Cafés that open early and close late want a machine that takes a filled cup from the brewer and sets it in front of the guest, while one member of staff works beside it. They need a six-axis collaborative robot arm with a cup gripper, bolted to the counter.

Guests see it all day. It must wipe clean, stand splashes and steam, and carry no cables along its links. If the power fails, neither arm nor cup may drop. One faulty joint must be exchangeable on site without setting the others again.

The control box exists and stands elsewhere. It gives 48 V, CAN, and two further 48 V lines of 1 A each, which its safety relay opens at a stop.

| Target | Value |
|---|---|
| Volume | 500 a year |
| Load on the tool face, gripper included | 5 kg, centred up to 150 mm ahead |
| Reach, shoulder axis to tool face | at least 850 mm |
| Joint speed | 180°/s, within 0.6 s at full load |
| Joint travel | ±300°, elbow ±150° |
| Gear life | 10,000 h at full load, mean 30°/s |
| Cups | 65 to 85 mm across, 0.6 kg full |
| Mass with gripper | at most 28 kg |
| Counter covered | 250 mm circle, lead aside |
| Counter frame | steel; four M8 threads on a 143 mm circle, two 5 mm dowel holes on 159 mm |
| Tool face | ISO 9409-1-50-4-M6 |
| Supply | 12 A, or 25 A for a second |
| Water | arm IP66; gripper bears rinsing |
| Contact with staff | limits of ISO/TS 15066 |
| Joint exchange | within 1 h |
| Cost, parts and assembly | €8,000 |

**Design reasoning**

**What the load asks of each joint**

Links of 425 and 392 mm, with 97 mm from the last wrist crossing to the tool face, reach 914 mm. With the tool pointing outward, the load sits 1,064 mm from the shoulder axis. It gives 5 × 1.064 = 5.3 kg m, and the links add an estimated 7.1, so the shoulder (J2) holds about 122 N m, or 124 with the wrist tipped until the load is farthest out. The elbow (J3) holds about 53. At the first wrist joint (J4) the load's lever is √(111² + 247²) = 271 mm, which with the wrist's own weight makes about 15.5 N m.

**Two joint sizes, not three**

A wrist-sized joint can't carry the elbow's 53 N m. A third, middle size would fit there, but would need its own castings, shafts and boards. I use the large joint three times and the small one three times, so most joint pieces are made 1,500 times a year. The price is weight: the elbow's joint has 4.6 kg and asks 4.6 × 9.81 × 0.425 = 19 N m of the shoulder, part of which a middle size would save. The cost aim decides this.

**Why 120 to 1**

The wires must pass through the middle of each joint. A planetary gear has only a small sun there; a strain wave gear can be hollow. The large motor gives 2.4 N m at 20 A and 3,600 rpm, and its drive supplies 15 A without end.

- At 160:1, 180°/s would need 4,800 rpm.
- At 100:1, with 70% efficiency and seal drag, 122 N m would take about 15.5 A.
- At 120:1 the motor runs at 3,600 rpm and takes 13 A. The joint is rated at 140 N m, with a repeated peak of 217.

The small joint has the same ratio and is rated at 17.3 N m, with a peak of 49. Each output runs in one crossed roller bearing. J1's takes the shoulder's torque as tilt: 124 of 300 N m, or 217 at the peak.

**Folding the arm**

The upper arm stands 148 mm to the side of the base axis, and the elbow brings the forearm 148 mm back. Turned outward instead, the forearm would run 296 mm from the base axis and load the shoulder bearing with more tilt. Folded to 165°, the wrist axis is 112 mm from the shoulder axis, where barrels of 59 and 39 mm radius alone take 98. That limits the elbow's travel.

Each housing is a mitred elbow with its outer corner cut off at 45°. A full tee would carry metal past the corner. The cut lets the casting core out and gives access to the board, under a moulded cap.

**A hollow drive that leaves as one unit**

From the output inward come bearing, gear, motor, brake, encoders and board. A hardened tube of 17 mm (10 in the wrist) turns with the output, carries the wires, and brings the output's angle back to an absolute encoder beside the motor's. So a joint knows its angle within one turn at switch-on; which turn it stands in, the controller must remember.

The motor's carrier gives its heat through 0.1 mm of thermal paste to two cheeks cast in the housing.

**Stopping and holding**

A pin brake is cheaper, but it would take a stop from full speed as a blow. I use spring-applied disc brakes: 1.6 and 0.3 N m at the motor, 192 and 36 N m at the joint. Both exceed the gravity load and, before gear friction, stay below the gear's repeated peak. One safety line is the only supply of the gate drivers, the other the only supply of the brake coils. Lifting all six brakes takes (3 × 8 + 3 × 5) / 48 = 0.8 A.

Without a speed limit, a shoulder that sinks under full load returns up to 124 × 3.14 = 389 W. A 4.7 ohm resistor in the base takes 55² / 4.7 = 640 W, for about two seconds at its pulse rating of 1,250 J.

**Seams that open from outside**

Axial flange screws would need a rim outside the 118 mm barrel. Instead, a spigot enters a collar, and countersunk screws go in radially: 18 M3 on large seams, 10 M2.5 on small ones. At 217 N m of twist each M3 takes 217 / (18 × 0.053) = 227 N; the same moment as bending puts up to twice that on the worst screw. A grey rubber band and a narrow ring cover the heads and roll aside.

**Castings, bar and plastic**

- Housings: A356, cast in gravity dies round sand cores. At 1,500 of each size a year the dies serve the cost aim better than milling from solid.
- Base: A356 in a gravity die. Its hollow opens downward, so it needs no sand core.
- Upper arm and forearm: A356, sand cast round cores, which they need because their hollows are wider than their ends. Casting sets the 4.5 mm wall: at 217 N m the 86 mm upper arm sees only 10 MPa.
- Drive rings: turned 6061. Output flanges: turned 7075. Shafts, hubs and tubes: 42CrMo4, ground where bearings or seals run.
- Caps and elbow cover: moulded PC-ABS. Brake plates, counter plate and base cover: laser cut.
- Gears, motors, bearings, brakes, encoders and seals are bought.

**Keeping water out**

A lip seal closes each turning seam, and an O-ring each spigot. Foam gaskets, squeezed from 2 to 1.3 mm, close the caps. The outer bands don't seal and don't rub.

**Holding a cup**

The brief offers no compressed air, so the gripper is electric. Pivoting fingers would shift the cup along the tool as they close. Two racks on one pinion keep it centred. The motor's 0.6 N m on a 9 mm radius gives 33 N a jaw; friction leaves an estimated 20. With a friction coefficient of 0.5 the pads hold 20 N, against 5.9 N for a full cup. A brake in the gear motor keeps the grip without power.

The racks are acetal and run dry in a hard anodised channel, under a silicone hood.

**Wires through the joints**

One bus runs from board to board. In a large joint, 161 mm of loose wire takes up a full turn each way, gripped at both ends so that the plugs feel no twist.

**Building and exchanging**

Each joint is assembled, wired, run in and calibrated alone. The arm then goes together from the base outward. To exchange a joint, roll the bands aside, take out the screws and unplug the bus under the joint's own cap and the neighbour's. For J3 the elbow cover comes off too, because its wires are taped to the forearm's wall. For J1 the foot must first come off the counter, and for J6 the gripper and the tool flange come off, since their wires end on the boards behind. No drive is opened and no encoder loses its zero.

**Check against the brief**

| Target | Verdict |
|---|---|
| Volume | met by the chosen processes |
| Load | met on catalogue ratings: J2 124 of 140 N m, J4 15.5 of 17.3 |
| Reach | met, 914 mm |
| Speed | 180°/s met, but missed under full load: the controller must hold J2, J3 and J4 together to 60°/s when sinking, and J2 to 60°/s in lifts of more than a second; 0.6 s asks about 179 N m of J2, plus the rotor's inertia: to be tested |
| Travel | met, ±360° and ±165° |
| Gear life | (87/124)³ × 2000/600 = 1.15 times nominal life, about 11,500 h: to be confirmed with the supplier |
| Cups | 58 to 95 mm met; grip on thin cups to be tested |
| Mass | met, 24 kg |
| Counter covered | met, 226 mm; the plug stands out with its lead |
| Counter frame, tool face | met: four M8 on 143 mm and two 5 mm pins on 159 mm; four M6 on 50 mm |
| Supply | met in ordinary work, about 200 W; full-load lifts at full speed to be tested |
| Water | to be tested, arm and gripper, steam and wiping clean included |
| Contact with staff | to be tested; the controller must limit speed |
| Power failure | holding met on brake ratings: 192 N m against 124, 36 against 15.5; stopping missed, with about 5° of run-on at the 60°/s to which the controller must hold a sinking full load; still to be tested, and still to be accepted by the buyer; the cup's hold on the gripper's brake is to be tested too |
| No cables along links | met; the gripper's own short lead shows at the tool |
| Joint exchange | to be tested |
| Cost | not costed: parts and assembly must be priced before release; two joint sizes and shared dies serve it |

One weak spot I can't accept. If power fails while the full load sinks at full speed, the shoulder's brake has only 192 − 124 = 68 N m left to stop it. An estimated 50 J of motion then takes 50 / 68 = 0.7 rad, so the arm runs on by about 40°, with gear friction and the rotor's own motion left out. If J3 or J4 sinks too, its brake throws the motion of what it carries back on the shoulder. So the controller must let J2, J3 and J4 together sink at no more than 60°/s under load, a third of the brief's speed for one joint. That limit isn't in the model yet. No part then moves faster than with J2 alone at that speed, and the motion is at most 50 / 9 = 5.6 J, and the same sum gives 5.6 / 68 = 0.08 rad: about 5°, or 90 mm at the load, besides what the arm sinks before the brake bites. That is still a miss. Before release the buyer must accept this speed and its run-on, both proved by cutting the power under full load while J3 sinks too.

Other weak spots:

- The six joints have no hard stops, so only the controller protects the wires from overwinding. This stays open: its count of turns must survive a power cut, or stops must be added.
- J4 has little in reserve.
- The small gear's screws carry an estimated 54 N m against a 49 N m peak, with a friction shim as reserve.
- Lifting full load at full speed takes 389 / 0.7 = 556 W before winding losses, close to the box's 576 W. In full-load lifts of more than a second the controller must therefore hold J2 to 60°/s. It then takes 124 × 1.05 / 0.7 = 186 W, which leaves room for the elbow's 53 × 3.14 / 0.7 = 238 W. This misses the brief's speed: the buyer must still agree to slower lifts, or to a box that gives more than 12 A, with the arm's wires checked for it.
- The gripper's gearing is wiped, not sealed. Only its motor is shut off by seals.

design.py (build123d, millimetres) builds the pieces and their assembly, and ends with product, the parts list, where each made piece names the folder of its shop programs. Its other words: bodies: what moves as one, the first standing still; joins: how the copies of a body hold; joints: a tree, each at 0 in the pose drawn; stops: copies that meet at the end of a range; couples: gears, screws, belts and cables; order: each copy with the way it comes from, and how far; show: about six seconds of the product at work; stands: false if it is held, hung or bolted down; mounted: what a wall, door or bench holds; bends: pressed aside as the other moves; yearly: how many are made in a year; spec: the ratings, loads, sizes and flows of such a product; drives: what moves each axis; tools: tool points with their payload; unit: two parts of one bought reducer or screw; harnesses: wires and cables with their ends, holds and runs, cut to length. Part 1 of 4:

FILE: design.py
"""Six-axis collaborative barista arm, 5 kg at 850 mm, with a cup gripper."""

from functools import cache
from math import atan2, cos, degrees, pi, radians, sin, sqrt, tan
from types import SimpleNamespace

from build123d import *


# ---------------------------------------------------------------- axes
SHOULDER_HEIGHT = 160  # above the counter plate
UPPER_ARM = 425
FOREARM = 392
FLANGE_REACH = 97  # J5 to the tool flange's face
BASE_TURN = 165  # the way the socket points
POSE = (-41.4, 14, 117.3, 44.8, -54.5, 0)  # J1 to J6, from the arm standing straight up
TRAVEL = (360, 360, 165, 360, 360, 360)  # each way

# ---------------------------------------------------------------- fits and standard parts
GAP = 0.5  # across a seam
SLIP = 0.03  # off a pilot
BOND = 0.05  # play of a bonded seat
PRESS = 0.04  # between ground faces
DOWEL_TIGHT = 0.02  # off the hole that holds a dowel
BUSH_TIGHT = 0.4  # on a rubber bush
PROUD = 0.3  # of a rubber ring over the skin, once it is stretched on
PORT_SLIP = 0.06  # off a spigot in a milled port
LEAD = 0.4  # lead-in chamfer
SPOT = 0.5  # depth of a spot face
DOWEL_D, DOWEL_L, DOWEL_SUNK = 3, 8, 5  # ISO 2338
STUD = 6  # of a hexagon standoff
PITCH = {2: 0.4, 2.5: 0.45, 3: 0.5, 4: 0.7, 5: 0.8, 6: 1, 8: 1.25}
CLEAR = {2: 2.2, 2.5: 2.8, 3: 3.4, 4: 4.5, 5: 5.5, 6: 6.6, 8: 9}
SINK = {2: 4.1, 2.5: 4.8, 3: 5.8, 4: 7.5, 5: 9.5, 6: 10.5, 8: 17}  # counterbores
SOCKET_HEAD = {2: (3.8, 1.5), 2.5: (4.5, 2), 3: (5.5, 2.5), 4: (7, 3), 5: (8.5, 4), 6: (10, 5), 8: (13, 6)}  # ISO 4762: head, key
PAN_HEAD = {2: (4, 1.6), 2.5: (5, 2.1), 3: (5.6, 2.4)}  # ISO 7045: across, high
STANDOFF_FLATS = {2.5: 5, 3: 5.5}
FLAT_HEAD = {2.5: (4.7, 1.5, 2.4), 3: (5.5, 1.65, 2.8)}  # ISO 14581: across, high, socket
SEAL_WASHER_T = 0.5  # under the covers' screws
GATE_LAND = 0.5  # a flat on each cap's rim, where its gate is cut off
GATE_CLEAR = 1.2  # between a cover's gate and its gasket
GASKET_T, GASKET_SET, GASKET_W, COLLAR_D = 2, 1.3, 3.2, 5.6  # free, squeezed, wide; the stop round a screw

# ---------------------------------------------------------------- joints
# A joint's origin is where its axis (z) meets that of its side port (+x). The output is at -z, the cap at +z.
FLANGE_ANGLES = [45 * k for k in range(8)]
TIE_ANGLES = [22.5 * k for k in range(16)]
UNIT_ANGLES = TIE_ANGLES[::4]  # these hold the gear on its bearing, the others hold both in the housing
MOUNT_ANGLES = [a for a in TIE_ANGLES if a not in UNIT_ANGLES]
LONG_ANGLES = [45 + 90 * k for k in range(4)]  # four long screws hold the motor on the gear
SPLINE_ANGLES = [a for a in range(15, 360, 30) if a not in LONG_ANGLES]
ROTOR_ANGLES = [60 * k for k in range(6)]
SHIELD_ANGLES = (90, 270)
BRAKE_ANGLES = (0, 120, 240)
READER_ANGLES, READER_M = (25, 265), 2
TAILS_ANGLE, LEADS_ANGLE, SENSOR_ANGLE = 147, 207, -32  # leads of brake and thermistor, of the motor, of the encoder
CLOCK_ANGLE = 78.75  # a dowel clocks the drive in its housing
TICK_W, TICK_DEPTH = 0.8, 0.4  # zero marks: two meet across each turning seam when the arm stands straight up

LARGE = SimpleNamespace(
    name="Large",
    r=59, port=74, end=-73.5, cut=13, blend=18,  # barrel, end of the port's collar, output end, height of the 45 degree cut, mitre blend
    band_w=6, seal_w=2, tick=5,
    band_t=2, stretch=0.9,  # the band is moulded 1.8 under its groove's diameter, the seal half as much
    cap_rows=((-74, 0, 74, 0, 57.5), (-39, 37, 71, 14, 49), (-1, 70, 69, 29, 36)),  # far end x, z; port end x, z; half width
    crown=(35, 42), crown_tilt=27, dome_r=220, cap_edge=5,
    cap_m=3, cap_recess=6.4, high_screw=(48, 31), high_seat=27.5,
    low_screw=(-61, 25), low_seat=2.5, high_l=10, low_l=10, low_thread=7, lug_r=4.5, lug_foot=-12, pillar=35, cap_wall=2.5,
    wall=5, recess_d=106, register=9, recess=18, floor=5, opening=80, deck=-42, cheek=22,
    port_n=18, port_m=3, port_l=10, port_edge=3.8, gland_d=102, dowel_r=45,
    flange_t=10, flange_pcd=58, flange_m=6, flange_l=12, joint_seal=(104, 112, 4),
    tube_d=17, steady=(17, 23, 4), bundle_d=5, way_d=42, arm_seat=46,
    race_d=76, bearing_d=92, land_d=72, bearing_w=18.5, bore=20, lip_seal=(80, 4), static_kn=24, tilt_nm=300,  # crossed roller bearing
    hollow=(46, 7), unit_d=96, case_d=82, mount_d=110, mount_t=4, case_t=5,
    gear=25, spline_d=85, spline_w=10, pitch_d=63.5, cup=21.7, pilot_d=66, pilot=2.5,
    boss_d=40, boss_t=5.3, boss_pcd=30, boss_n=8, boss_m=6, boss_l=16, clamp_d=45, clamp_t=2, race_thread=10.5,
    tie_pcd=103, tie_m=4, mount_l=16, unit_l=8, tie_thread=8.5, spline_pcd=75, spline_m=4, spline_l=20, spline_thread=11.5, long_l=70,
    front=(40, 52, 7), hub_seal=(45, 52, 4), rear=(25, 37, 7), rear_name="6805",  # bore, outside, width
    front_abutment=42.5, rear_abutment=27, spring=(31, 36.5), spring_t=0.35, preload=30,
    shaft_bore=20.5, spigot=2.5, rotor_pcd=32, rotor_m=3, rotor_l=16, rotor_sink=6.5, rotor_grip=10, rotor_pocket=(29, 45),
    stator_d=85, stack=23, stack_at=3.5, overhang=5.5, stator_bore=63, stator_rim=2.2, rotor_bore=51, leads_r=38, leads_d=4.4, guard_d=6,
    shield_pcd=90.4, shield_m=3, shield_l=10, shield_spigot=2, shield_lip=1.3,
    brake_d=66, brake_h=12, disc_t=2, hub_d=34, hub_flats=30, brake_m=3, brake_l=16, brake_lug=10, brake_nm=1.6, brake_watts=8,
    post_angles=(78, 180, 282), post_r=37, post_m=3, post=13, shim=0.5, plate_d=83, window_d=40, reader_r=25,
    board_d=84, board_flat=33, board_bore=13, pillar_notches=((22, 31), (22, -31)),
    pegged={"J1": (-4.5, 34.5, 270), "J2": (17, 0.5, 0)}, pegs=(8.43, 5),  # Nano-Fit headers: x, y, angle; their pegs from the pins
    rated=140, peak=217, motor_nm=2.4, motor_rpm=3600, motor_amps=20, drive_amps=15,
    ratio=120, gear_nm=140, gear_life_nm=87, series="high-torque",  # highest mean load; load for the nominal life at 2000 rpm
    gauge=16, twist=161, leads=(27, 23, 23, 24),  # wire in the tube; to motor, brake, encoder and thermistor
    grams=dict(inner=490, outer=390, spline=210, flexspline=84, generator=215, stack=290, windings=170, rotor=190, magnet=135, armature=35, disc=12, reader=9),
)
SMALL = SimpleNamespace(
    name="Small",
    r=39, port=55, end=-55.5, cut=1, blend=13,
    band_w=5, seal_w=2, tick=4,
    band_t=1.6, stretch=0.7,
    cap_rows=((-54.5, 0, 54.5, 0, 38.8), (-27, 30, 53, 11, 34), (4, 55, 52, 24, 28)),
    crown=(26, 37), crown_tilt=30, dome_r=170, cap_edge=3.5,
    cap_m=2.5, cap_recess=5.6, high_screw=(42, 15.5), high_seat=20.5,
    low_screw=(-41, 18.5), low_seat=4,
    high_l=6, low_l=10, low_thread=11, lug_r=3.8, lug_foot=-6, pillar=25, cap_wall=2,
    wall=4, recess_d=68, register=7.5, recess=15, floor=4, opening=40, deck=-32.5, cheek=14,
    port_n=10, port_m=2.5, port_l=8, port_edge=3.2, gland_d=64, dowel_r=26,
    flange_t=7, flange_pcd=27, flange_m=4, flange_l=8, joint_seal=(66, 74, 3),
    tube_d=10, steady=(10, 15, 4), bundle_d=3.7, way_d=29, arm_seat=33,
    race_d=42, bearing_d=56, land_d=38, bearing_w=14, bore=11, lip_seal=(46, 3.5), static_kn=7.5, tilt_nm=60,
    hollow=(18, 3), unit_d=62, case_d=48, mount_d=71.6, mount_t=3, case_t=3.5,
    gear=17, spline_d=60, spline_w=6.5, pitch_d=43.2, cup=21.3, pilot_d=46, pilot=1.5,
    boss_d=27.2, boss_t=3.6, boss_pcd=19, boss_n=6, boss_m=4, boss_l=10, clamp_d=29, clamp_t=1.5, race_thread=6.5,
    tie_pcd=67, tie_m=2.5, mount_l=12, unit_l=6, tie_thread=6.5, spline_pcd=54, spline_m=3, spline_l=12, spline_thread=9, long_l=45,
    front=(25, 32, 4), hub_seal=(28, 35, 3), rear=(15, 24, 5), rear_name="6802",
    front_abutment=26.6, rear_abutment=17, spring=(19.5, 23.5), spring_t=0.2, preload=15,
    shaft_bore=12, spigot=2, rotor_pcd=19.8, rotor_m=2, rotor_l=10, rotor_sink=SINK[2], rotor_grip=6, rotor_pocket=None,
    stator_d=50, stack=8, stack_at=4.5, overhang=4, stator_bore=35, stator_rim=1.6, rotor_bore=26, leads_r=23.2, leads_d=2.6, guard_d=4,
    shield_pcd=54.8, shield_m=2.5, shield_l=10, shield_spigot=1.5, shield_lip=1.8,
    brake_d=40, brake_h=10.5, disc_t=1.5, hub_d=22, hub_flats=19.5, brake_m=2, brake_l=12, brake_lug=7, brake_nm=0.3, brake_watts=5,
    post_angles=(60, 180, 300), post_r=23, post_m=2.5, post=11, shim=0.5, plate_d=55, window_d=26, reader_r=17,
    board_d=60, board_flat=23, board_bore=7, pillar_notches=(),
    pegged={"J3": (2.5, -10, 180)}, pegs=(7.18, 2.5),
    rated=17.3, peak=49, motor_nm=0.25, motor_rpm=3600, motor_amps=2.2, drive_amps=2.2,
    ratio=120, gear_nm=39, gear_life_nm=24, series="standard",
    gauge=22, twist=107, leads=(18, 20, 20, 21),
    grams=dict(inner=118, outer=160, spline=75, flexspline=30, generator=66, stack=40, windings=43, rotor=33, magnet=46, armature=9, disc=3, reader=5),
)
AIR_GAP, MAGNET_OVER, MOTOR_SLOTS, MOTOR_POLES = 0.6, 2, 18, 20
CORD, CORD_SET, CORD_ROOM = 0.8, 0.6, 1.1  # O-rings on the gear's pilots
END_CORD, END_GROOVE, END_DEPTH, END_PLAY = 1.2, 1.5, 0.8, 0.1  # O-ring in the carrier's face groove, over the spline's pilot
SHIM_T, CUP_CLEAR, TUBE_SEAL = 0.1, 1, (6, 4)  # friction shim; under the cup; the inner seal's size over the tube and its width
LIP_LEAD_ANGLE, CUFF_LEAD, DISH, MOUNT_PLAY = 20, 0.6, 1.5, 0.4  # lead-ins for seals; the flange's seat round the inner ring; round the drive's flanges
PORT_CORD, PORT_SET, PORT_GROOVE, PORT_LAND, PORT_PLAY = 1.5, 1.15, 2, 1.6, 0.15  # O-ring on each spigot: free, squeezed, its groove, the land before it
LUG_L, DRIVE_CLEAR, TRENCH = 12, 0.8, 10  # under a cap's pillar; round the drive in the casting; room for the end windings
SPRING_ROOM, SPRING_FREE, SPRING_BITE, SPRING_WAVES = 1.2, 2.4, 0.1, 3  # behind the rear bearing
BRAKE_GAP, DISC_PLAY, TAIL_D, TAIL_HOLE, TAILS_APART = 0.15, 0.05, 1.6, 2.5, 4
PLATE_T, BOARD_T, BOARD_POST, PEG_D, TRACK_T, TRACK_GAP = 2, 1.6, 6, 1.7, 2, 0.5
TUBE_WALL, TUBE_LEAD, TUBE_PROUD, TUBE_STOP = 0.9, 0.6, 2, 1
LINER_T, LINER_PLAY, BUSH_L, BUSH_SUNK, GROMMET_RIM, GROMMET_T = 0.3, 0.4, 4, 2.5, 1.2, 1


def stack_up(j):
    """The stations of a drive along its axis, from the output flange to the board."""
    j.reach = GAP - j.end  # to the end of the neighbour's collar
    j.collar = j.band_w + j.seal_w
    j.z_face = -j.reach - j.recess
    j.z_bearing = j.z_face + j.flange_t
    j.z_seat = j.z_bearing + DISH + GAP
    j.z_cuff = j.end + j.joint_seal[2] + GAP
    j.z_mount = j.z_cuff + GAP + j.tie_m
    j.z_case = j.z_mount + j.mount_t
    j.z_shoulder = j.z_case + j.case_t
    j.z_cup = j.z_bearing + j.bearing_w
    j.z_boss = j.z_cup + SHIM_T + j.boss_t
    j.z_spline = j.z_cup + SHIM_T + j.cup
    j.z_carrier = j.z_spline + j.spline_w
    j.z_web = j.z_carrier - j.spline_w / 2
    j.z_hub_seal = j.z_carrier + j.pilot + 0.2
    j.z_front = j.z_hub_seal + j.hub_seal[2] + 1
    j.z_shaft = j.z_front + j.front[2]
    j.z_stack = j.z_shaft + j.stack_at
    j.z_trench = j.z_stack - j.overhang - 1
    j.z_cheek = j.z_stack + j.stack
    j.z_shield = j.z_stack + j.stack + j.overhang + 1
    j.z_rim = j.z_shield + j.shield_spigot
    j.z_rear = j.z_stack + j.stack + MAGNET_OVER + 1
    j.z_hub = j.z_rear + j.rear[2]
    j.z_back = j.z_hub + SPRING_ROOM + j.shield_lip
    j.z_plate = j.z_back + j.post + j.shim
    j.z_reader = j.z_plate + PLATE_T
    j.z_track = j.z_reader - TRACK_GAP - TRACK_T
    j.z_steady = j.z_track - GAP - j.steady[2]
    j.z_tail = j.z_steady - 1.1
    j.z_tube = j.z_bearing + j.hollow[1] + TUBE_STOP
    j.z_bush = j.z_face + BUSH_SUNK
    j.z_top = j.z_track + TRACK_T
    j.z_board = j.z_reader + BOARD_POST
    j.track_d = j.rear[0] + 4
    j.tube_seal = (j.tube_d + TUBE_SEAL[0], TUBE_SEAL[1])
    j.tube_bore = j.tube_d - 2 * TUBE_WALL
    j.bush_d = j.tube_d - 3
    j.end_ring = j.pilot_d - 2 * END_GROOVE


stack_up(LARGE)
stack_up(SMALL)

# ---------------------------------------------------------------- base
COUNTER_D, COUNTER_T = 226, 3
COVER_D, COVER_T = 170, 3
BASE_H = SHOULDER_HEIGHT - LARGE.reach - COVER_T
BASE_SIDE = ((85.5, 0), (85, 8, 10), (59.8, 45, 36), (LARGE.r, BASE_H))  # radius, height, blend
DECK_T, DECK_D, DECK_HOLE = 7, 98, 20  # the wall under J1, faced on its underside
DECK_Z = BASE_H - LARGE.recess - DECK_T
BASE_ROOM = ((75, 0), (74.5, 11, 8), (54.5, 42, 20), (53.5, DECK_Z - 1.5, 3))
BOLT_PCD, BOLT_M, BOLT_SEAT, BOLT_ANGLES, WASHER = 143, 8, 10, (45, 135, 225, 315), (8.4, 16, 1.6)
BOLT_L = 30  # through the plate, and 1.5 diameters into the counter's steel frame
POCKET_AT, POCKET_R, DRAFT = 76, 14, 2
BOSS_FACE, BOSS_W, BOSS_H, BOSS_RISE, BOSS_EDGE, SOCKET_Z = 84, 42, 39, 24, 7, 18
SOCKET_M, SOCKET_PITCH, SOCKET_WALL = 25, 1.5, 9  # M23 socket
COVER_PCD, COVER_M, COVER_SINK, COVER_THREAD, COVER_ANGLES = 159, 4, 9, 6.5, (25, 115, 205, 295)
FOOT_DOWEL, FOOT_DOWEL_L, FOOT_DOWEL_SUNK, FOOT_DOWEL_HOLE, FOOT_DOWEL_ANGLES = 5, 16, 6, 5.5, (90, 270)
EARTH_AT, EARTH_M, EARTH_L = (36, 0), 4, 6
DUMP_AT, DUMP_BODY, DUMP_HOLES, DUMP_FOOT, DUMP_TAGS, DECK_M = (0, -26), (49, 14.2, 14.8), (39.7, 21.4), 2, 70, 3  # 50 W housed resistor
DUMP_OHMS, DUMP_VOLTS = 4.7, 55
BASE_BOARD_D, BASE_BOARD_FROM, BASE_SPACER, BASE_POSTS = 97, 11, 4, ((-39, 16), (39, 16), (0, 43))
PLUG_D, PLUG_NECK, PLUG_L, LEAD_D = 30, 24, 78, 11

# ---------------------------------------------------------------- arms
UPPER_R, FLARE_FROM, FLARE_TO, FLARE_EDGE, FLARE_ROOT = 43, 82, 94.5, 7, 12
ARM_WALL, ARM_END, ARM_RING, ARM_THREAD = 4.5, 7, 12, 7
BEND_R = 68
TAPER_FROM, TAPER_TO, TAPER_BLEND = 84, 122, 25
HATCH_TILT, HATCH_AT, HATCH_RIM, HATCH = 38, 110, 6, (45, 28)  # opening for the core's print and for laying the bus
HATCH_SCREWS = ((51.5, 0), (0, 34.5))  # a pair on each axis keeps the gasket squeezed all round
HATCH_M, HATCH_SEAT, HATCH_GASKET, ELBOW_WAY = 3, 1, (59, 40), 76

# ---------------------------------------------------------------- tool flange, z = 0 at its face
ISO_BOSS, ISO_BOSS_H, ISO_RECESS, ISO_DEPTH = 63, 6.5, 31.5, 6.2  # ISO 9409-1-50-4-M6
ISO_PCD, ISO_M, ISO_THREAD, ISO_DOWEL, ISO_ANGLES = 50, 6, 8, 6, (45, 135, 225, 315)
TOOL_PORT = SMALL.reach - FLANGE_REACH
TOOL_FLOOR, TOOL_SPLIT, TOOL_SPIGOT, TOOL_BORE, TOOL_WAY = -22, -10.5, 1.5, 64, 18
TOOL_PCD, TOOL_M, TOOL_SUNK, TOOL_ANGLES = 71, 2.5, 2, [30 + 60 * k for k in range(6)]
TOOL_BOARD_D, TOOL_BOARD_BORE, TOOL_POST_R, TOOL_SPACER, TOOL_POSTS = 61, 13, 26.5, 3, (15, 120, 240)
HEADER_AT, HEADER_ROOM, HEADER_RELIEF = -20.5, 20, 1.2  # pocket in the flange's back, over the board's bus header
TOOL_SOCKET_ANGLE, TOOL_SOCKET_Z, TOOL_SOCKET_SEAT, TOOL_SOCKET_M, TOOL_SOCKET_PITCH = -60, -17.5, 38, 8, 0.5  # M8 socket
TOOL_SOCKET_L, TOOL_SOCKET_FLATS, TOOL_CORD, TOOL_GLAND = 6.5, 11, 1, (10.6, 0.75)  # its shoulder presses an O-ring into the gland
TOOL_SOCKET_SPOT, TOOL_PLUG_BEND, TOOL_PLUG_ARM, TOOL_LEAD_D = 13, 20, 22, 4.9

# ---------------------------------------------------------------- gripper
HEAD_D, HEAD_L, GRIP_EDGE = 84, 18, 1
LID_PCD, LID_ANGLES = 76.5, (50, 130, 230, 310)
GRIP_D, GRIP_L, COUPLING_T, COUPLING_SPIGOT, COUPLING_BORE, GRIP_BORE, GRIP_WALL, GRIP_LID = 70, 97, 6, 11, 36, 63, 80, 2
COUPLING_DISH = 52  # room for the motor's plug
GRIP_REGISTER, GRIP_REGISTER_L, FACE_RING = 64, 7, 58  # the register lets the spigot's O-ring pass the screw holes; O-ring on the tool flange
WIPER_T, WIPER_SKIRT, WIPER_SLIT, KEEPER_T, KEEPER_SLOT = 1, 13, 0.5, 4, 12
LIP_W, LIP_L, LIP_EDGE, LIP_CURL = 8, 68, 0.5, 3.5  # sealing lips over the lid's slots
GRIP_M, GRIP_SINK, COUPLING_THREAD, GRIP_ANGLES, GROMMET_Z, GROMMET_D = 3, 6.8, 8, (20, 110, 200, 290), 36, 8
# The gear motor as sold
GRIPPER_D = 28  # gearbox diameter
GRIPPER_MOTOR = 27.7  # motor diameter
GRIPPER_GEAR = 33  # gearbox length, longer with each stage
GRIPPER_CAN = 32  # motor length behind it
GRIPPER_BRAKE = 12  # spring-applied brake behind the motor
GRIPPER_ENC = 8  # encoder and controller behind the brake
GRIPPER_SOCKET = (13, 5, 5)  # JST GH 8 on the motor's side
GRIPPER_SHAFT = 6  # shaft diameter
GRIPPER_FLAT = 5.5  # shaft thickness at the flat
GRIPPER_CUT = 8  # length of the flat
GRIPPER_E = 16  # shaft length from the front face
GRIPPER_BOSS = 16  # centring boss diameter
GRIPPER_BH = 2  # centring boss height
GRIPPER_PCD = 22  # bolt circle
GRIPPER_N = 4  # tapped holes
GRIPPER_MS = 3  # thread of the holes
GRIPPER_DEEP = 5  # depth of the holes
MOTOR_ANGLES, GRIPPER_SEAL = (45, 135, 225, 315), (GRIPPER_SHAFT, GRIPPER_BOSS, 5)
MODULE, PINION_TEETH, PINION_H, BACKLASH, PRESSURE = 1, 18, 8, 0.1, 20
STROKE, JAW_POSE = 50, 16  # of each jaw; how far it stands from its open stop
RACK_H, RACK_BACK, RACK_PLAY, RACK_NOSE = 9, 20, 0.2, (5, 2.5)
SLIDER_L, SLIDER_W, SLIDER_X, SLIDER_SCREWS, SLIDER_PLAY = 16, 6, 13.7, 8, 0.4
JAW_R, JAW_T, PAD_T, JAW_H, JAW_RISE, JAW_CENTRE, JAW_SPAN = 44, 8, 3, 20, 10, (-27, 54), 76
FOOT_T, FOOT_SIDE, FOOT_PASS, HEEL, HEEL_R, HEEL_CUT = 6, 4.5, 11, -44, 5.5, 17  # each jaw's foot passes under the other jaw
PINION_R = MODULE * PINION_TEETH / 2
SLIDER_Y = JAW_POSE - STROKE / 2
RACK_PITCH = pi * MODULE
RACK_GAPS = [k * RACK_PITCH for k in range(round((JAW_POSE - STROKE) / RACK_PITCH) - 1, round(JAW_POSE / RACK_PITCH) + 2)]  # one past each end of the stroke
RACK_Z = GRIP_L - RACK_H - RACK_PLAY
KEEPER_Z = GRIP_L + GRIP_LID + WIPER_T
SLIDER_TOP = KEEPER_Z + KEEPER_T + GAP - RACK_Z
LID_SCREW_L, JAW_SCREW_L, JAW_THREAD = HEAD_L + GRIP_LID + WIPER_T + KEEPER_T, 16, 14

UP = (Align.CENTER, Align.CENTER, Align.MIN)
DOWN = (Align.CENTER, Align.CENTER, Align.MAX)


# ================================================================ features
def polar(r, angle, z=0):
    return r * cos(radians(angle)), r * sin(radians(angle)), z


def circle_of(pcd, angles, z=0, down=False):
    """Places on a bolt circle; down turns them to face -z."""
    return [Pos(polar(pcd / 2, a, z)) * Rot(180 * down, 0, 0) for a in angles]


def radial(radius, angle, z):
    """A place on a round wall, facing outward, with its x along the wall's axis."""
    return Rot(0, 0, angle) * Pos(radius, 0, z) * Rot(0, 90, 180)


def ramp(step, angle=LIP_LEAD_ANGLE):
    """The length of a lead-in."""
    return round(step / tan(radians(angle)), 1)


def broken(points):
    """An outline of (r, z), in which a third number chamfers that corner."""
    out = []
    for k, (r, z, *size) in enumerate(points):
        if not size:
            out.append((r, z))
            continue
        for other in (points[k - 1], points[(k + 1) % len(points)]):
            way = Vector(other[0] - r, other[1] - z).normalized() * size[0]
            out.append((r + way.X, z + way.Y))
    return out


def section(points):
    """The half section of a turned piece."""
    with BuildSketch(Plane.XZ) as half:
        with BuildLine():
            Polyline(broken(points), close=True)
        make_face()
    return half.sketch


def blended(points):
    """The half section of a casting: a third number rounds that corner."""
    with BuildSketch(Plane.XZ) as half:
        with BuildLine():
            Polyline([p[:2] for p in points], close=True)
        make_face()
        for r, z, *radius in points:
            if radius:
                fillet(half.vertices().sort_by_distance((r, z, 0))[0], radius[0])
    return half.sketch


def ring_section(bore, outside, z0, z1, edge=0):
    size = [edge] if edge else []
    return [(bore / 2, z0, *size), (outside / 2, z0, *size), (outside / 2, z1, *size), (bore / 2, z1, *size)]


def turned(points):
    with BuildPart() as piece:
        revolve(section(points), Axis.Z)
    return piece.part


def drill(places, d, depth):
    with Locations(*places):
        Cylinder(d / 2, depth, align=DOWN, mode=Mode.SUBTRACT)


def tap(places, m, depth):
    """Blind threads, drilled two pitches deeper."""
    drill(places, m, depth)
    drill(places, m - PITCH[m], depth + 2 * PITCH[m])


def spot_face(places, d, height):
    with Locations(*places):
        Cylinder(d / 2, height, align=UP, mode=Mode.SUBTRACT)


def sunk(m):
    """Depth of the counterbore for a socket head."""
    return m + 0.3


def port_screws(j, d=None):
    """Round the collar of a port, or on another diameter under it."""
    return [radial(d / 2 if d else j.r - j.band_t, 360 * (k + 0.5) / j.port_n, -j.port_edge) for k in range(j.port_n)]


def port_sink(j):
    return j.port_m + 2 * FLAT_HEAD[j.port_m][1]


def gland_bore(j):
    return j.gland_d + 2 * PORT_SET


def port_bore(j):
    """From the collar's end inward: the register, then a narrower bore for the O-ring, which so passes the screw holes untouched."""
    register, gland = j.recess_d / 2, gland_bore(j) / 2
    return [(register + LEAD, 0), (register, -LEAD), (register, -j.register), (gland, -j.register - ramp(register - gland, 30)), (gland, -j.recess)]


def spigot(j):
    """What goes into a port, from its end face to the collar's end."""
    register, land = (j.recess_d - PORT_SLIP) / 2, (gland_bore(j) - PORT_PLAY) / 2
    return [(land - LEAD, -j.recess), (land, LEAD - j.recess), (land, GAP - j.register), (register - LEAD, GAP - j.register),
            (register, GAP + LEAD - j.register), (register, 0)]


def port_groove(j):
    return turned(ring_section(j.gland_d, j.recess_d, PORT_LAND - j.recess, PORT_LAND + PORT_GROOVE - j.recess))


def drill_collar(j, at):
    screws = [at * p for p in port_screws(j)]
    drill(screws, j.port_m + 0.2, j.r - j.recess_d / 2)
    with Locations(*[p * Pos(0, 0, 0.1) for p in screws]):
        Cone(1, port_sink(j) / 2 + 0.1, port_sink(j) / 2 - 0.9, align=DOWN, mode=Mode.SUBTRACT)


def cut_port(j, at, opening, floor):
    """The port that takes an output flange or an arm's end. Its collar lies under the seam's band, and is screwed to the spigot from outside."""
    under = -j.recess - floor - 1
    with Locations(at):
        add(turned(ring_section(2 * (j.r - j.band_t), 2 * j.r + 4, -j.collar, 1)), mode=Mode.SUBTRACT)
        add(turned([(0, 0), *port_bore(j), (opening / 2, -j.recess, LEAD), (opening / 2, under), (0, under)]), mode=Mode.SUBTRACT)
    drill_collar(j, at)
    drill([at * Pos(j.dowel_r, 0, -j.recess)], DOWEL_D + SLIP, j.floor + GAP)


def port_tick(j, at, angle=180):
    return at * radial(j.r, angle, -j.collar - j.tick)


def cut_tick(at, length):
    """A V groove along x, sunk into the face z = 0 of that place."""
    with BuildSketch(Plane(at * Plane.YZ.location)) as vee:
        Polygon((0, -TICK_DEPTH), (TICK_W, TICK_DEPTH), (-TICK_W, TICK_DEPTH), align=None)
    extrude(vee.sketch, length, mode=Mode.SUBTRACT)


# ================================================================ housings and caps
def port_place(j):
    return Plane((j.port, 0, 0), x_dir=(0, 0, -1), z_dir=(1, 0, 0)).location


def rim_place(j):
    return Pos(-j.cut / 2, 0, j.cut / 2) * Rot(0, -45, 0)


def cap_place(j):
    return rim_place(j) * Pos(0, 0, GASKET_SET)


def tick_places(j):
    """One at the port; at the output one opposite the port for J1, J5 and J6, and one under it for J2, J3 and J4."""
    return [port_tick(j, port_place(j)), *[radial(j.r, angle, j.end - 1) for angle in (180, 0)]]


def clock_place(j, z):
    return Pos(polar(j.tie_pcd / 2, CLOCK_ANGLE, z))


def pair(spot, z=0):
    return [Pos(spot[0], side * spot[1], z) for side in (1, -1)]


def ears(j, spot, radius, length=16):
    """Two tongues that run from the screws at a spot of the rim outward, square to its outline."""
    long, wide = j.cap_rows[0][2], j.cap_rows[0][4]
    out = degrees(atan2(spot[1] / wide**2, spot[0] / long**2))
    with BuildSketch() as tongues:
        with Locations(*[p * Rot(0, 0, side * out) * Pos(length / 2, 0) for p, side in zip(pair(spot), (1, -1))]):
            SlotCenterToCenter(length, 2 * radius)
    return tongues.sketch


def oval(a, b, half_width):
    """An ellipse across y, whose long axis runs from a to b in the plane XZ."""
    a, b = Vector(a[0], 0, a[1]), Vector(b[0], 0, b[1])
    with BuildSketch(Plane((a + b) / 2, x_dir=b - a, z_dir=(b - a).cross(Vector(0, 1, 0)))) as row:
        Ellipse(max((b - a).length / 2, half_width), half_width)
    return row.sketch


def mitre(j, radius):
    """Barrel and port as one elbow, with the mitre blended."""
    barrel, corner, port = (0, j.end, 1, 0), (0, 0, 1, -1), (j.port, 0, 0, -1)  # centre and long axis of a section
    between = lambda p, q, t: [a + (b - a) * t for a, b in zip(p, q)]
    start, stop = between(corner, barrel, -j.blend / j.end), between(corner, port, j.blend / j.port)
    bend = [between(between(start, corner, k / 4), between(corner, stop, k / 4), k / 4) for k in range(5)]
    rows = [oval((x + radius * u, z + radius * w), (x - radius * u, z - radius * w), radius) for x, z, u, w in bend]
    with BuildPart() as elbow:
        loft(rows)
        for end, row in ((Plane.XY.offset(j.end), rows[0]), (Plane.ZY.offset(-j.port), rows[-1])):
            with BuildPart(end):
                Cylinder(radius, 3 * j.r, align=UP, rotation=(0, 0, 180 * (row is rows[0])))
                split(bisect_by=Plane(row.face()), keep=Keep.TOP if row is rows[0] else Keep.BOTTOM)
    return elbow.part


def housing_room(j):
    """What the sand core leaves: the hollow over the deck, less the lugs of the cap's screws and the two cheeks that cool the motor."""
    with BuildPart() as room:
        add(mitre(j, j.r - j.wall))
        split(bisect_by=Plane.YZ.offset(j.port - j.recess - j.floor), keep=Keep.BOTTOM)
        split(bisect_by=Plane.XY.offset(j.deck), keep=Keep.TOP)
        extrude(cap_place(j) * Pos(0, 0, j.lug_foot + SPOT) * ears(j, j.high_screw, j.lug_r, 24), -LUG_L, mode=Mode.SUBTRACT)
        extrude(cap_place(j) * Pos(0, 0, SPOT) * ears(j, j.low_screw, j.lug_r, 24), -0.3 * j.r, mode=Mode.SUBTRACT)
        with Locations((0, 0, j.z_cheek)):
            Box(2 * j.cheek, 2 * j.r, 2 * j.r, align=DOWN, mode=Mode.SUBTRACT)
            Cylinder(j.unit_d / 2 + DRIVE_CLEAR, j.z_back + j.shield_m + GAP - j.z_cheek, align=UP, rotation=(0, 0, 90))
            Cylinder(j.board_d / 2 + DRIVE_CLEAR, 2 * j.r, align=UP, rotation=(0, 0, 90))
    return room.part


def housing_bore(j):
    """From the output end: the joint seal's seat, room for the drive's flanges, their shoulder, and the bore through deck and cheeks."""
    seal, flange, unit = j.joint_seal[1] / 2, (j.mount_d + MOUNT_PLAY) / 2, j.unit_d / 2
    return [(0, j.end), (seal + LEAD, j.end), (seal, j.end + LEAD), (seal, j.end + j.joint_seal[2]), (flange, j.end + j.joint_seal[2]), (flange, j.z_shoulder),
            (unit, j.z_shoulder, LEAD), (unit, j.z_cheek + 1), (0, j.z_cheek + 1)]


def housing(j):
    with BuildPart() as shell:
        add(mitre(j, j.r))
        split(bisect_by=Plane(rim_place(j)), keep=Keep.BOTTOM)
        add(housing_room(j), mode=Mode.SUBTRACT)
        revolve(section(housing_bore(j)), Axis.Z, mode=Mode.SUBTRACT)
        tap(circle_of(j.tie_pcd, MOUNT_ANGLES, j.z_shoulder, down=True), j.tie_m, j.tie_thread)
        drill([clock_place(j, j.z_shoulder) * Rot(180, 0, 0)], DOWEL_D + 2 * BOND, DOWEL_SUNK)
        cut_port(j, port_place(j), j.opening, j.floor)
        feet = [cap_place(j) * p for p in pair(j.high_screw, j.lug_foot)]
        spot_face(feet, j.cap_recess + 0.6, -j.lug_foot)
        tap(feet, j.cap_m, STUD + 1)
        tap([rim_place(j) * p for p in pair(j.low_screw)], j.cap_m, j.low_thread)
        for place in tick_places(j):
            cut_tick(place, j.tick + 1)
    return shell.part


def hood(j, inset=0):
    """The cap's skin, or with an inset the room under it. The rim lies on z = 0."""
    rows = [((ax + 0.7 * inset, az - 0.7 * inset), (bx - inset, bz), wide - inset) for ax, az, bx, bz, wide in j.cap_rows]
    if inset:
        (ax, az), (bx, _), wide = rows[0]
        rows[0] = ((ax, az), (bx, az), wide)
    with BuildPart() as skin:
        loft([oval(*row) for row in rows])
        with Locations(Pos(j.crown[0], 0, j.crown[1]) * Rot(0, j.crown_tilt, 0) * Pos(0, 0, -j.dome_r)):
            Sphere(j.dome_r - inset, rotation=(0, 90, 0), mode=Mode.INTERSECT)
        fillet(skin.faces().filter_by(GeomType.SPHERE)[0].edges(), j.cap_edge - inset)
    return skin.part


def cap_room(j):
    with BuildPart() as room:
        add(hood(j, j.cap_wall))
        boss_r = j.cap_recess / 2 + 0.7 * j.cap_wall
        extrude(Pos(0, 0, j.lug_foot + j.pillar) * ears(j, j.high_screw, boss_r), 20, taper=-DRAFT, mode=Mode.SUBTRACT)
        extrude(Pos(0, 0, -3) * ears(j, j.low_screw, boss_r), 25, taper=-DRAFT, mode=Mode.SUBTRACT)
    return room.part


def collars(screws):
    """Stops under a cover, which pass through its gasket and bear on the casting."""
    with Locations(*screws):
        Cylinder(COLLAR_D / 2, GASKET_SET, align=DOWN)


def cap_outside(j):
    with BuildPart() as skin:
        add(hood(j))
        split(bisect_by=Plane.YZ.offset(j.cap_rows[0][2] - GATE_LAND), keep=Keep.BOTTOM)
        with Locations(*pair(j.high_screw, j.high_seat)):
            Cone(j.cap_recess / 2, j.cap_recess / 2 + 1, 20, align=UP, mode=Mode.SUBTRACT)
        extrude(Pos(0, 0, j.low_seat) * ears(j, j.low_screw, j.cap_recess / 2), 15, taper=-DRAFT, mode=Mode.SUBTRACT)
        collars(pair(j.low_screw))
    return skin.part


def cap(j):
    with BuildPart() as shell:
        add(cap_outside(j))
        add(cap_room(j), mode=Mode.SUBTRACT)
        drill(pair(j.high_screw, j.high_seat) + pair(j.low_screw, j.low_seat), CLEAR[j.cap_m], 3 * j.cap_m)
    return shell.part


def cap_gasket(j):
    long, wide = j.cap_rows[0][2], j.cap_rows[0][4]
    with BuildPart() as gasket:
        with BuildSketch():
            Ellipse(long + 20, wide + 20)
            Ellipse(long - 1.4 * GASKET_W, wide - GASKET_W, mode=Mode.SUBTRACT)
            add(ears(j, j.low_screw, COLLAR_D / 2 + GASKET_W))
            Ellipse(long, wide, mode=Mode.INTERSECT)
            with Locations(*pair(j.low_screw)):
                Circle(COLLAR_D / 2, mode=Mode.SUBTRACT)
        extrude(amount=GASKET_T)
    return gasket.part


def seam_ring(j, stretch, low, high, *edge):
    """As moulded. It is stretched into the groove that the collar leaves between two links; z = 0 is the collar's end."""
    inner, outer = j.r - j.band_t - stretch, j.r + PROUD - stretch
    return [(inner, low), (outer, low), (outer, high, *edge), (inner, high)]


def band_section(j):
    """It covers the collar's screws, and is rolled aside to undo them."""
    return seam_ring(j, j.stretch, -j.band_w, 0, 0.5)


def seam_seal_section(j):
    """It shuts the groove behind the band. Neither ring rubs: the joint's own lip seal does."""
    return seam_ring(j, j.stretch / 2, -j.collar, -j.band_w)


# ================================================================ made pieces of a drive
def output_port(j):
    """The port that the output flange stands in."""
    return Pos(0, 0, -j.reach)


def output_flange_section(j):
    """A cup round the output bearing. Its rim takes the port's screws, and its cuff runs in the joint seal."""
    bore, cuff, wall, seat = j.bush_d / 2, j.joint_seal[0] / 2, j.bearing_d / 2 + GAP, (j.land_d + SLIP) / 2
    return [(bore, j.z_face, BUSH_SUNK - GAP), *[(r, z - j.reach) for r, z in spigot(j)], (cuff, -j.reach), (cuff, j.z_cuff - ramp(CUFF_LEAD)),
            (cuff - CUFF_LEAD, j.z_cuff), (wall, j.z_cuff, LEAD), (wall, j.z_bearing + DISH), (seat, j.z_bearing + DISH, 0.3), (seat, j.z_bearing),
            (bore, j.z_bearing)]


def output_flange(j):
    with BuildPart() as flange:
        revolve(section(output_flange_section(j)), Axis.Z)
        add(output_port(j) * port_groove(j), mode=Mode.SUBTRACT)
        screws = circle_of(j.flange_pcd, FLANGE_ANGLES, j.z_face, down=True)
        drill(screws, CLEAR[j.flange_m], j.flange_t)
        drill(screws, SINK[j.flange_m], sunk(j.flange_m))
        drill([output_port(j) * p for p in port_screws(j, j.recess_d)], j.port_m, (j.recess_d - j.bearing_d) / 2)
        drill(circle_of(2 * j.dowel_r, [0], j.z_face, down=True), DOWEL_D - DOWEL_TIGHT, DOWEL_SUNK)
    return flange.part


def cable_tube_section(j):
    """It stands on a shoulder in the output bearing and runs in a bearing in the brake hub. It is hardened and ground for the seal, into which its upper end leads."""
    bore, rim, top = j.tube_bore / 2, j.tube_d / 2, j.z_top + TUBE_PROUD
    return [(bore, j.z_tube), (rim, j.z_tube, 0.2), (rim, top - ramp(TUBE_LEAD)), (rim - TUBE_LEAD, top), (bore, top)]


def cable_tube(j):
    return turned(cable_tube_section(j))


def boss_angles(j):
    return [360 * (k + 0.5) / j.boss_n for k in range(j.boss_n)]


def clamp_ring_section(j):
    """Centres the flexspline in the bearing's bore, and spreads the screws' load over its boss."""
    bore, sleeve, foot, top = j.tube_d / 2 + BOND, (j.bore - SLIP) / 2, j.z_cup - j.pilot, j.z_boss + j.clamp_t
    return [(bore, foot), (sleeve, foot, 0.2), (sleeve, j.z_boss), (j.clamp_d / 2, j.z_boss, 0.3), (j.clamp_d / 2, top), (bore, top)]


def clamp_ring(j):
    with BuildPart() as ring:
        revolve(section(clamp_ring_section(j)), Axis.Z)
        drill(circle_of(j.boss_pcd, boss_angles(j), j.z_boss + j.clamp_t), CLEAR[j.boss_m], j.clamp_t)
    return ring.part


def gear_case_section(j):
    """Its flange lies between the bearing's and the housing's shoulder."""
    bore, seat, rim, step = j.pilot_d / 2, j.case_d / 2, (j.unit_d - SLIP) / 2, j.z_case + j.pilot + 0.2
    return [(seat + CORD_ROOM, j.z_case), (j.mount_d / 2, j.z_case, 0.3), (j.mount_d / 2, j.z_shoulder, 0.3), (rim, j.z_shoulder), (rim, j.z_spline, LEAD),
            (bore + CORD_ROOM, j.z_spline), (bore + CORD_ROOM, j.z_spline - CORD_SET), (bore, j.z_spline - CORD_SET), (bore, step), (seat, step),
            (seat, j.z_case + CORD_SET), (seat + CORD_ROOM, j.z_case + CORD_SET)]


def gear_case(j):
    with BuildPart() as case:
        revolve(section(gear_case_section(j)), Axis.Z)
        drill(circle_of(j.tie_pcd, UNIT_ANGLES, j.z_shoulder), j.tie_m, j.case_t)
        drill(circle_of(j.tie_pcd, MOUNT_ANGLES, j.z_shoulder), CLEAR[j.tie_m], j.case_t)
        drill([clock_place(j, j.z_shoulder)], DOWEL_D - DOWEL_TIGHT, j.case_t)
        tap(circle_of(j.spline_pcd, SPLINE_ANGLES, j.z_spline), j.spline_m, j.spline_thread)
        tap(circle_of(j.shield_pcd, LONG_ANGLES, j.z_spline), j.shield_m, 3 * j.shield_m + 1)
    return case.part


def stator_carrier_section(j):
    rim, stator, seat, ceiling = j.unit_d / 2 - 0.1, (j.stator_d + BOND) / 2, j.front[1] / 2, j.z_carrier + j.pilot + END_PLAY
    relief, floor, bonded = j.stator_d / 2 - j.stator_rim + 1, j.z_shaft - GAP, seat + SLIP / 2
    return [(j.pilot_d / 2, j.z_carrier, 0.3), (rim, j.z_carrier, LEAD), (rim, j.z_rim, LEAD), (stator, j.z_rim, LEAD), (stator, j.z_stack), (relief, j.z_stack),
            (relief, floor), (bonded, floor, 0.3), (bonded, j.z_front), (seat - 1.2, j.z_front), (seat - 1.2, j.z_front - 1),
            (j.hub_seal[1] / 2, j.z_front - 1), (j.hub_seal[1] / 2, ceiling, 0.3), (j.pilot_d / 2, ceiling)]


def head_pocket(j):
    return SOCKET_HEAD[j.spline_m][0] + 0.3


def trench_r(j):
    """The middle of the room for end windings that reach down beside the front bearing."""
    return j.stator_d / 2 - j.stator_rim + 0.8 - TRENCH / 2


def stator_carrier(j):
    """It covers the circular spline's screws, and gives the motor's heat to the housing's cheeks through 0.1 of thermal paste. Its O-ring clings in a groove."""
    ceiling = j.z_carrier + j.pilot + END_PLAY
    with BuildPart() as carrier:
        revolve(section(stator_carrier_section(j)), Axis.Z)
        revolve(section(ring_section(j.end_ring, j.pilot_d, ceiling, ceiling + END_DEPTH)), Axis.Z, mode=Mode.SUBTRACT)
        if j.z_trench < j.z_shaft - 1:
            revolve(section(ring_section(2 * trench_r(j) - TRENCH, 2 * trench_r(j) + TRENCH, j.z_trench, j.z_shaft)), Axis.Z, mode=Mode.SUBTRACT)
        drill(circle_of(j.spline_pcd, SPLINE_ANGLES, j.z_carrier, down=True), head_pocket(j), sunk(j.spline_m))
        drill(circle_of(j.shield_pcd, LONG_ANGLES, j.z_rim), CLEAR[j.shield_m], j.z_rim - j.z_carrier)
        tap(circle_of(j.shield_pcd, SHIELD_ANGLES, j.z_rim), j.shield_m, STUD + 1)
    return carrier.part


def rotor_shaft_section(j):
    """Centred on the wave generator's hub; it clamps the front bearing, and carries the magnet ring and the brake hub."""
    bore, seat, journal = j.shaft_bore / 2, (j.rotor_bore - BOND) / 2, j.rear[0] / 2
    first, last, front, rear = j.z_stack - MAGNET_OVER, j.z_stack + j.stack + MAGNET_OVER, j.front_abutment / 2, j.rear_abutment / 2
    return [(bore, j.z_shaft - j.spigot, 0.3), (journal - SLIP / 2, j.z_shaft - j.spigot, 0.3), (journal - SLIP / 2, j.z_shaft), (front, j.z_shaft),
            (front, j.z_shaft + GAP), (seat + 1, j.z_shaft + GAP), (seat + 1, first), (seat, first), (seat, last, LEAD), (rear, last), (rear, j.z_rear), (journal, j.z_rear),
            (journal, j.z_tail, 0.3), (bore, j.z_tail, 0.3)]


def rotor_shaft(j):
    with BuildPart() as shaft:
        revolve(section(rotor_shaft_section(j)), Axis.Z)
        seats = circle_of(j.rotor_pcd, ROTOR_ANGLES, j.z_shaft + j.rotor_grip)
        drill(seats, CLEAR[j.rotor_m], j.rotor_grip)
        spot_face(seats, j.rotor_sink, j.z_rear - j.z_shaft)
        if j.rotor_pocket:
            revolve(section(ring_section(*j.rotor_pocket, j.z_shaft + j.rotor_grip + GAP, j.z_rear)), Axis.Z, mode=Mode.SUBTRACT)
    return shaft.part


def end_shield_section(j):
    """The rear bearing slides in its boss, against a wave spring; the front bearing alone locates the rotor."""
    seat, rim, boss, lip, ceiling = (j.rear[1] + SLIP) / 2, j.unit_d / 2 - 0.1, j.rear[1] / 2 + 3.5, j.spring[0] / 2, j.z_hub + SPRING_ROOM
    return [(seat, j.z_rear, LEAD), (boss, j.z_rear, LEAD), (boss, j.z_shield), (j.stator_d / 2, j.z_shield, 0.3), (j.stator_d / 2, j.z_rim),
            (rim, j.z_rim, LEAD), (rim, j.z_back, LEAD), (lip, j.z_back), (lip, ceiling), (seat, ceiling)]


def end_shield(j):
    with BuildPart() as shield:
        revolve(section(end_shield_section(j)), Axis.Z)
        thick = j.z_back - j.z_shield
        drill(circle_of(j.shield_pcd, [*SHIELD_ANGLES, *LONG_ANGLES], j.z_back), CLEAR[j.shield_m], thick)
        drill(circle_of(2 * j.post_r, j.post_angles, j.z_back), j.post_m, thick)
        drill(circle_of(2 * j.leads_r, [LEADS_ANGLE], j.z_back), j.guard_d + 2 * BOND, thick)
        drill(brake_screws(j, j.z_back), j.brake_m, thick)
        drill(tails(j, j.z_back)[:1], TAIL_HOLE, thick)
    return shield.part


def brake_screws(j, z):
    return circle_of(2 * j.post_r, BRAKE_ANGLES, z)


def tails(j, z):
    """Where the leads of the winding's thermistor and of the brake rise to the board."""
    return [Rot(0, 0, TAILS_ANGLE) * p for p in pair((j.leads_r - 1, TAILS_APART / 2), z)]

def brake_hub_section(j):
    """Pressed on the rotor shaft up to the rear bearing. It carries the motor's encoder ring and the cable tube's bearing."""
    bore, seat, collar = (j.rear[0] - PRESS) / 2, (j.steady[1] + SLIP) / 2, j.track_d / 2 - 1
    return [(bore, j.z_hub, 0.3), (j.rear[0] / 2 + 1.3, j.z_hub), (j.rear[0] / 2 + 1.3, j.z_back + GAP), (j.hub_d / 2, j.z_back + GAP),
            (j.hub_d / 2, j.z_track, LEAD), ((j.track_d - BOND) / 2, j.z_track),
            ((j.track_d - BOND) / 2, j.z_top, 0.2), (collar, j.z_top), (collar, j.z_track - GAP), (seat, j.z_track - GAP, 0.2), (seat, j.z_steady),
            (seat - 0.7, j.z_steady), (seat - 0.7, j.z_tail + 0.3), (bore, j.z_tail + 0.3)]


def brake_hub(j):
    """Its four flats drive the brake's disc."""
    with BuildPart() as hub:
        revolve(section(brake_hub_section(j)), Axis.Z)
        Box(j.hub_flats, j.hub_flats, 4 * j.r, mode=Mode.INTERSECT)
    return hub.part


def notch(angle, radius, width):
    """A round-ended slot from that radius outward."""
    with BuildSketch() as slot:
        with Locations(Rot(0, 0, angle) * Pos(radius + 10, 0)):
            SlotCenterToCenter(20, width)
    return slot.sketch


def deck(j, outside, bore):
    """The outline that brake plate and board share: a flat toward the port, and notches for the leads and the cap's pillars."""
    with BuildSketch() as disc:
        Circle(outside / 2)
        split(bisect_by=Plane.YZ.offset(j.board_flat), keep=Keep.BOTTOM)
        Circle(bore / 2, mode=Mode.SUBTRACT)
        add(notch(LEADS_ANGLE, j.leads_r - 0.5, j.guard_d + 2), mode=Mode.SUBTRACT)
        add(notch(TAILS_ANGLE, j.leads_r - 0.5, 2 * TAILS_APART), mode=Mode.SUBTRACT)
        for x, y in j.pillar_notches:
            add(Pos(0, y) * notch(0, x, STANDOFF_FLATS[j.cap_m] + 2), mode=Mode.SUBTRACT)
        with Locations(*circle_of(2 * j.post_r, j.post_angles)):
            Circle(j.post_m / 2 + 0.1, mode=Mode.SUBTRACT)
    return disc.sketch


def brake_plate_outline(j):
    """It carries the encoder's reader and screens it from the brake's coil; no braking force goes through it. Notched for the long screws."""
    with BuildSketch() as outline:
        add(deck(j, j.plate_d, j.window_d))
        for angle in LONG_ANGLES:
            add(notch(angle, j.shield_pcd / 2, SINK[j.shield_m] + GAP), mode=Mode.SUBTRACT)
    return outline.sketch


def brake_plate(j):
    with BuildPart() as plate:
        extrude(brake_plate_outline(j), PLATE_T)
        drill(circle_of(2 * j.reader_r, READER_ANGLES, PLATE_T), READER_M, PLATE_T)
    return plate.part


def drive_board(j):
    with BuildPart() as board:
        extrude(deck(j, j.board_d, j.board_bore), BOARD_T)
        drill([Pos(x, y) * Rot(0, 0, angle) * peg for x, y, angle in j.pegged.values() for peg in pair(j.pegs, BOARD_T)], PEG_D, BOARD_T)
    return board.part


# ================================================================ bought pieces of a drive
def output_bearing_outer(j):
    race, body, rim, pilot, seal = j.race_d / 2 + 0.1, j.bearing_d / 2, j.mount_d / 2, (j.case_d - SLIP) / 2, j.lip_seal[0] / 2
    relief, top = j.case_d / 2 - 2, j.z_case + j.pilot
    with BuildPart() as ring:
        revolve(section([(seal, j.z_seat), (body, j.z_seat, LEAD), (body, j.z_mount), (rim, j.z_mount), (rim, j.z_case, 0.3), (pilot, j.z_case), (pilot, top, 0.3),
                         (relief, top), (relief, j.z_cup), (race, j.z_cup), (race, j.z_seat + j.lip_seal[1]), (seal, j.z_seat + j.lip_seal[1])]), Axis.Z)
        drill(circle_of(j.tie_pcd, TIE_ANGLES, j.z_case), CLEAR[j.tie_m], j.mount_t)
    return ring.part


def output_bearing_inner(j):
    step, recess, tube, pilot = j.z_seat + j.lip_seal[1] + GAP, j.z_bearing + j.hollow[1], (j.tube_d + BOND) / 2, j.z_cup - j.pilot - GAP
    with BuildPart() as ring:
        revolve(section([(j.hollow[0] / 2, j.z_bearing, LEAD), (j.land_d / 2, j.z_bearing, LEAD), (j.land_d / 2, step), (j.race_d / 2, step),
                         (j.race_d / 2, j.z_cup, LEAD), (j.bore / 2, j.z_cup), (j.bore / 2, pilot), (tube, pilot, 0.3), (tube, j.z_tube), (j.bush_d / 2, j.z_tube),
                         (j.bush_d / 2, recess, LEAD), (j.hollow[0] / 2, recess)]), Axis.Z)
        drill(circle_of(j.flange_pcd, FLANGE_ANGLES, j.z_bearing, down=True), j.flange_m, j.race_thread)
        drill(circle_of(j.boss_pcd, boss_angles(j), j.z_cup), j.boss_m, j.race_thread)
    return ring.part


def lip_seal(shaft, outside, width):
    """Its back lies on z = 0, and its lip looks toward the grease."""
    a, b = shaft / 2, outside / 2
    return turned([(a + 0.5, 0), (b, 0), (b, width, 0.3), (b - 1, width), (b - 1, 1), (a + 1.3, 1), (a + 1, width - 0.4), (a, width - 0.4), (a, width - 1.2)])


def o_ring(bore, cord=CORD):
    with BuildPart() as ring:
        Torus((bore + cord) / 2, cord / 2)
    return ring.part


def wave_spring(j):
    """Fitted, between the rear bearing's outer ring and the shield."""
    swing, middle = (SPRING_ROOM - j.spring_t) / 2 + SPRING_BITE, j.z_hub + (SPRING_ROOM - j.spring_t) / 2
    with BuildLine() as rims:
        for d in j.spring:
            Spline([polar(d / 2, a, middle + swing * cos(radians(SPRING_WAVES * a))) for a in range(0, 360, 15)], periodic=True)
    with BuildPart() as spring:
        extrude(Face.make_surface_from_curves(*rims.edges()), j.spring_t, dir=(0, 0, 1))
    return spring.part


def friction_shim(j):
    with BuildPart() as shim:
        revolve(section(ring_section(j.bore, j.boss_d, j.z_cup, j.z_cup + SHIM_T)), Axis.Z)
        drill(circle_of(j.boss_pcd, boss_angles(j), j.z_cup + SHIM_T), CLEAR[j.boss_m], SHIM_T)
    return shim.part


def circular_spline(j):
    teeth, pilot, rim = 0.501 * j.pitch_d, (j.pilot_d - SLIP) / 2, j.spline_d / 2
    with BuildPart() as ring:
        revolve(section([(teeth, j.z_spline - j.pilot), (pilot, j.z_spline - j.pilot, 0.3), (pilot, j.z_spline), (rim, j.z_spline, LEAD), (rim, j.z_carrier, LEAD),
                         (pilot, j.z_carrier), (pilot, j.z_carrier + j.pilot, 0.3), (teeth, j.z_carrier + j.pilot)]), Axis.Z)
        drill(circle_of(j.spline_pcd, SPLINE_ANGLES + LONG_ANGLES, j.z_carrier), j.spline_m + 0.5, j.spline_w)
    return ring.part


def flexspline(j):
    r, t, boss, foot = 0.4965 * j.pitch_d, 0.012 * j.pitch_d, j.boss_d / 2, j.z_cup + SHIM_T
    floor = foot + CUP_CLEAR
    with BuildPart() as cup:
        revolve(section([(j.bore / 2, foot), (boss, foot), (boss, floor), (r - t / 2, floor, 3.5 * t), (r - t / 2, j.z_spline - t),
                         (r, j.z_spline), (r, j.z_carrier), (r - 1.5 * t, j.z_carrier), (r - 1.5 * t, floor + t, 3 * t),
                         (boss, floor + t), (boss, j.z_boss), (j.bore / 2, j.z_boss)]), Axis.Z)
        drill(circle_of(j.boss_pcd, boss_angles(j), j.z_boss), j.boss_m + 0.5, j.boss_t)
    return cup.part


def wave_generator(j):
    """Cam and flexible bearing on a hollow hub, which runs in the hub seal and the front bearing, and carries the tube's seal."""
    r, track, web = 0.475 * j.pitch_d, 0.41 * j.pitch_d, j.z_web
    bore, dish, recess, seal = j.shaft_bore / 2, 0.33 * j.pitch_d, j.z_shaft - j.spigot - GAP, j.tube_seal[0] / 2
    hub, abutment = j.hub_seal[0] / 2, j.front_abutment / 2
    with BuildPart() as cam:
        revolve(section([(bore, web + TUBE_SEAL[1]), (seal, web + TUBE_SEAL[1]), (seal, web, LEAD), (dish, web), (dish, j.z_spline), (r, j.z_spline, LEAD),
                         (r, j.z_carrier), (track + 1, j.z_carrier), (track + 1, web), (track - 1, web), (track - 1, j.z_carrier),
                         (hub, j.z_carrier), (hub, j.z_front - ramp(hub - abutment)), (abutment, j.z_front), (j.front[0] / 2, j.z_front),
                         (j.front[0] / 2, j.z_shaft, 0.3), (j.rear[0] / 2, j.z_shaft, LEAD), (j.rear[0] / 2, recess), (bore, recess)]), Axis.Z)
        drill(circle_of(j.rotor_pcd, ROTOR_ANGLES, j.z_shaft), j.rotor_m, j.rotor_grip)
    return cam.part


def ball_bearing_ring(sizes, outer):
    bore, outside, width = sizes
    land = (bore + 0.32 * (outside - bore)) / 2 + 0.1 * outer
    race = [(land, 0, 0.15), (land, 0.25 * width), (land - 0.35, 0.4 * width), (land - 0.35, 0.6 * width), (land, 0.75 * width), (land, width, 0.15)]
    seat = (outside if outer else bore) / 2
    return turned([*race, (seat, width, 0.2), (seat, 0, 0.2)])


def stator_stack(j):
    with BuildPart() as stack:
        with BuildSketch(Plane.XY.offset(j.z_stack)):
            Circle(j.stator_d / 2)
            Circle(j.stator_bore / 2, mode=Mode.SUBTRACT)
            with PolarLocations(j.stator_bore / 2, MOTOR_SLOTS):
                Rectangle(2.4, 1.2, mode=Mode.SUBTRACT)
        extrude(amount=j.stack)
    return stack.part


def stator_windings(j):
    top = j.z_stack + j.stack
    with BuildPart() as windings:
        for z in (j.z_stack - j.overhang, top):
            revolve(section(ring_section(j.stator_bore + 2.6, j.stator_d - 2 * j.stator_rim, z, z + j.overhang, 1)), Axis.Z)
        with Locations(polar(j.leads_r, LEADS_ANGLE, top + 2)):  # the three leads
            Cylinder(j.leads_d / 2, j.z_plate - top - 2, align=UP)
        with Locations(tails(j, top + 2)[0]):  # the thermistor's
            Cylinder(TAIL_D / 2, j.z_plate - top - 2, align=UP)
    return windings.part


def lead_guard(j):
    """Takes the motor's leads through the shield and past the brake."""
    return Pos(polar(j.leads_r, LEADS_ANGLE)) * turned(ring_section(j.guard_d - 1, j.guard_d, j.z_rim, j.z_plate))


def magnet_rotor(j):
    outer = j.stator_bore / 2 - AIR_GAP
    with BuildPart() as rotor:
        with BuildSketch(Plane.XY.offset(j.z_stack - MAGNET_OVER)):
            Circle(outer)
            Circle(j.rotor_bore / 2, mode=Mode.SUBTRACT)
            with PolarLocations(outer, MOTOR_POLES):
                Rectangle(4, 0.5, mode=Mode.SUBTRACT)
        extrude(amount=j.stack + 2 * MAGNET_OVER)
    return rotor.part


def disc_z(j):
    """The brake's disc lies on its friction plate."""
    return j.z_back + j.disc_t - GAP + DISC_PLAY


def brake_magnet(j):
    """Friction plate and coil body, joined by three lugs. The coil and the springs that press the armature down lie in the body."""
    bore, body = j.hub_d + 1, disc_z(j) + 2 * j.disc_t + BRAKE_GAP
    with BuildPart() as brake:
        with BuildSketch(Plane.XY.offset(j.z_back)):
            with PolarLocations(j.post_r - j.brake_m, len(BRAKE_ANGLES), BRAKE_ANGLES[0]):
                SlotCenterToCenter(2 * j.brake_m, SINK[j.brake_m] + 1)
        extrude(amount=j.brake_lug)
        revolve(section(ring_section(bore, j.brake_d, j.z_back, j.z_back + j.brake_h, 0.3)), Axis.Z)
        revolve(section(ring_section(bore, j.brake_d + 0.2, disc_z(j) - DISC_PLAY, body)), Axis.Z, mode=Mode.SUBTRACT)
        drill(brake_screws(j, j.z_back + j.brake_lug), CLEAR[j.brake_m], j.brake_lug)
        with Locations(tails(j, body + 1)[1]):
            Box(2 * (j.leads_r - j.brake_d / 2), TAIL_D + 1, 2, align=UP)
            Cylinder(TAIL_D / 2, j.z_plate - body - 1, align=UP)
    return brake.part


def brake_armature(j):
    """Drawn up by the coil, clear of the disc."""
    low = disc_z(j) + j.disc_t + BRAKE_GAP
    return turned(ring_section(j.hub_d + 1, j.brake_d, low, low + j.disc_t))
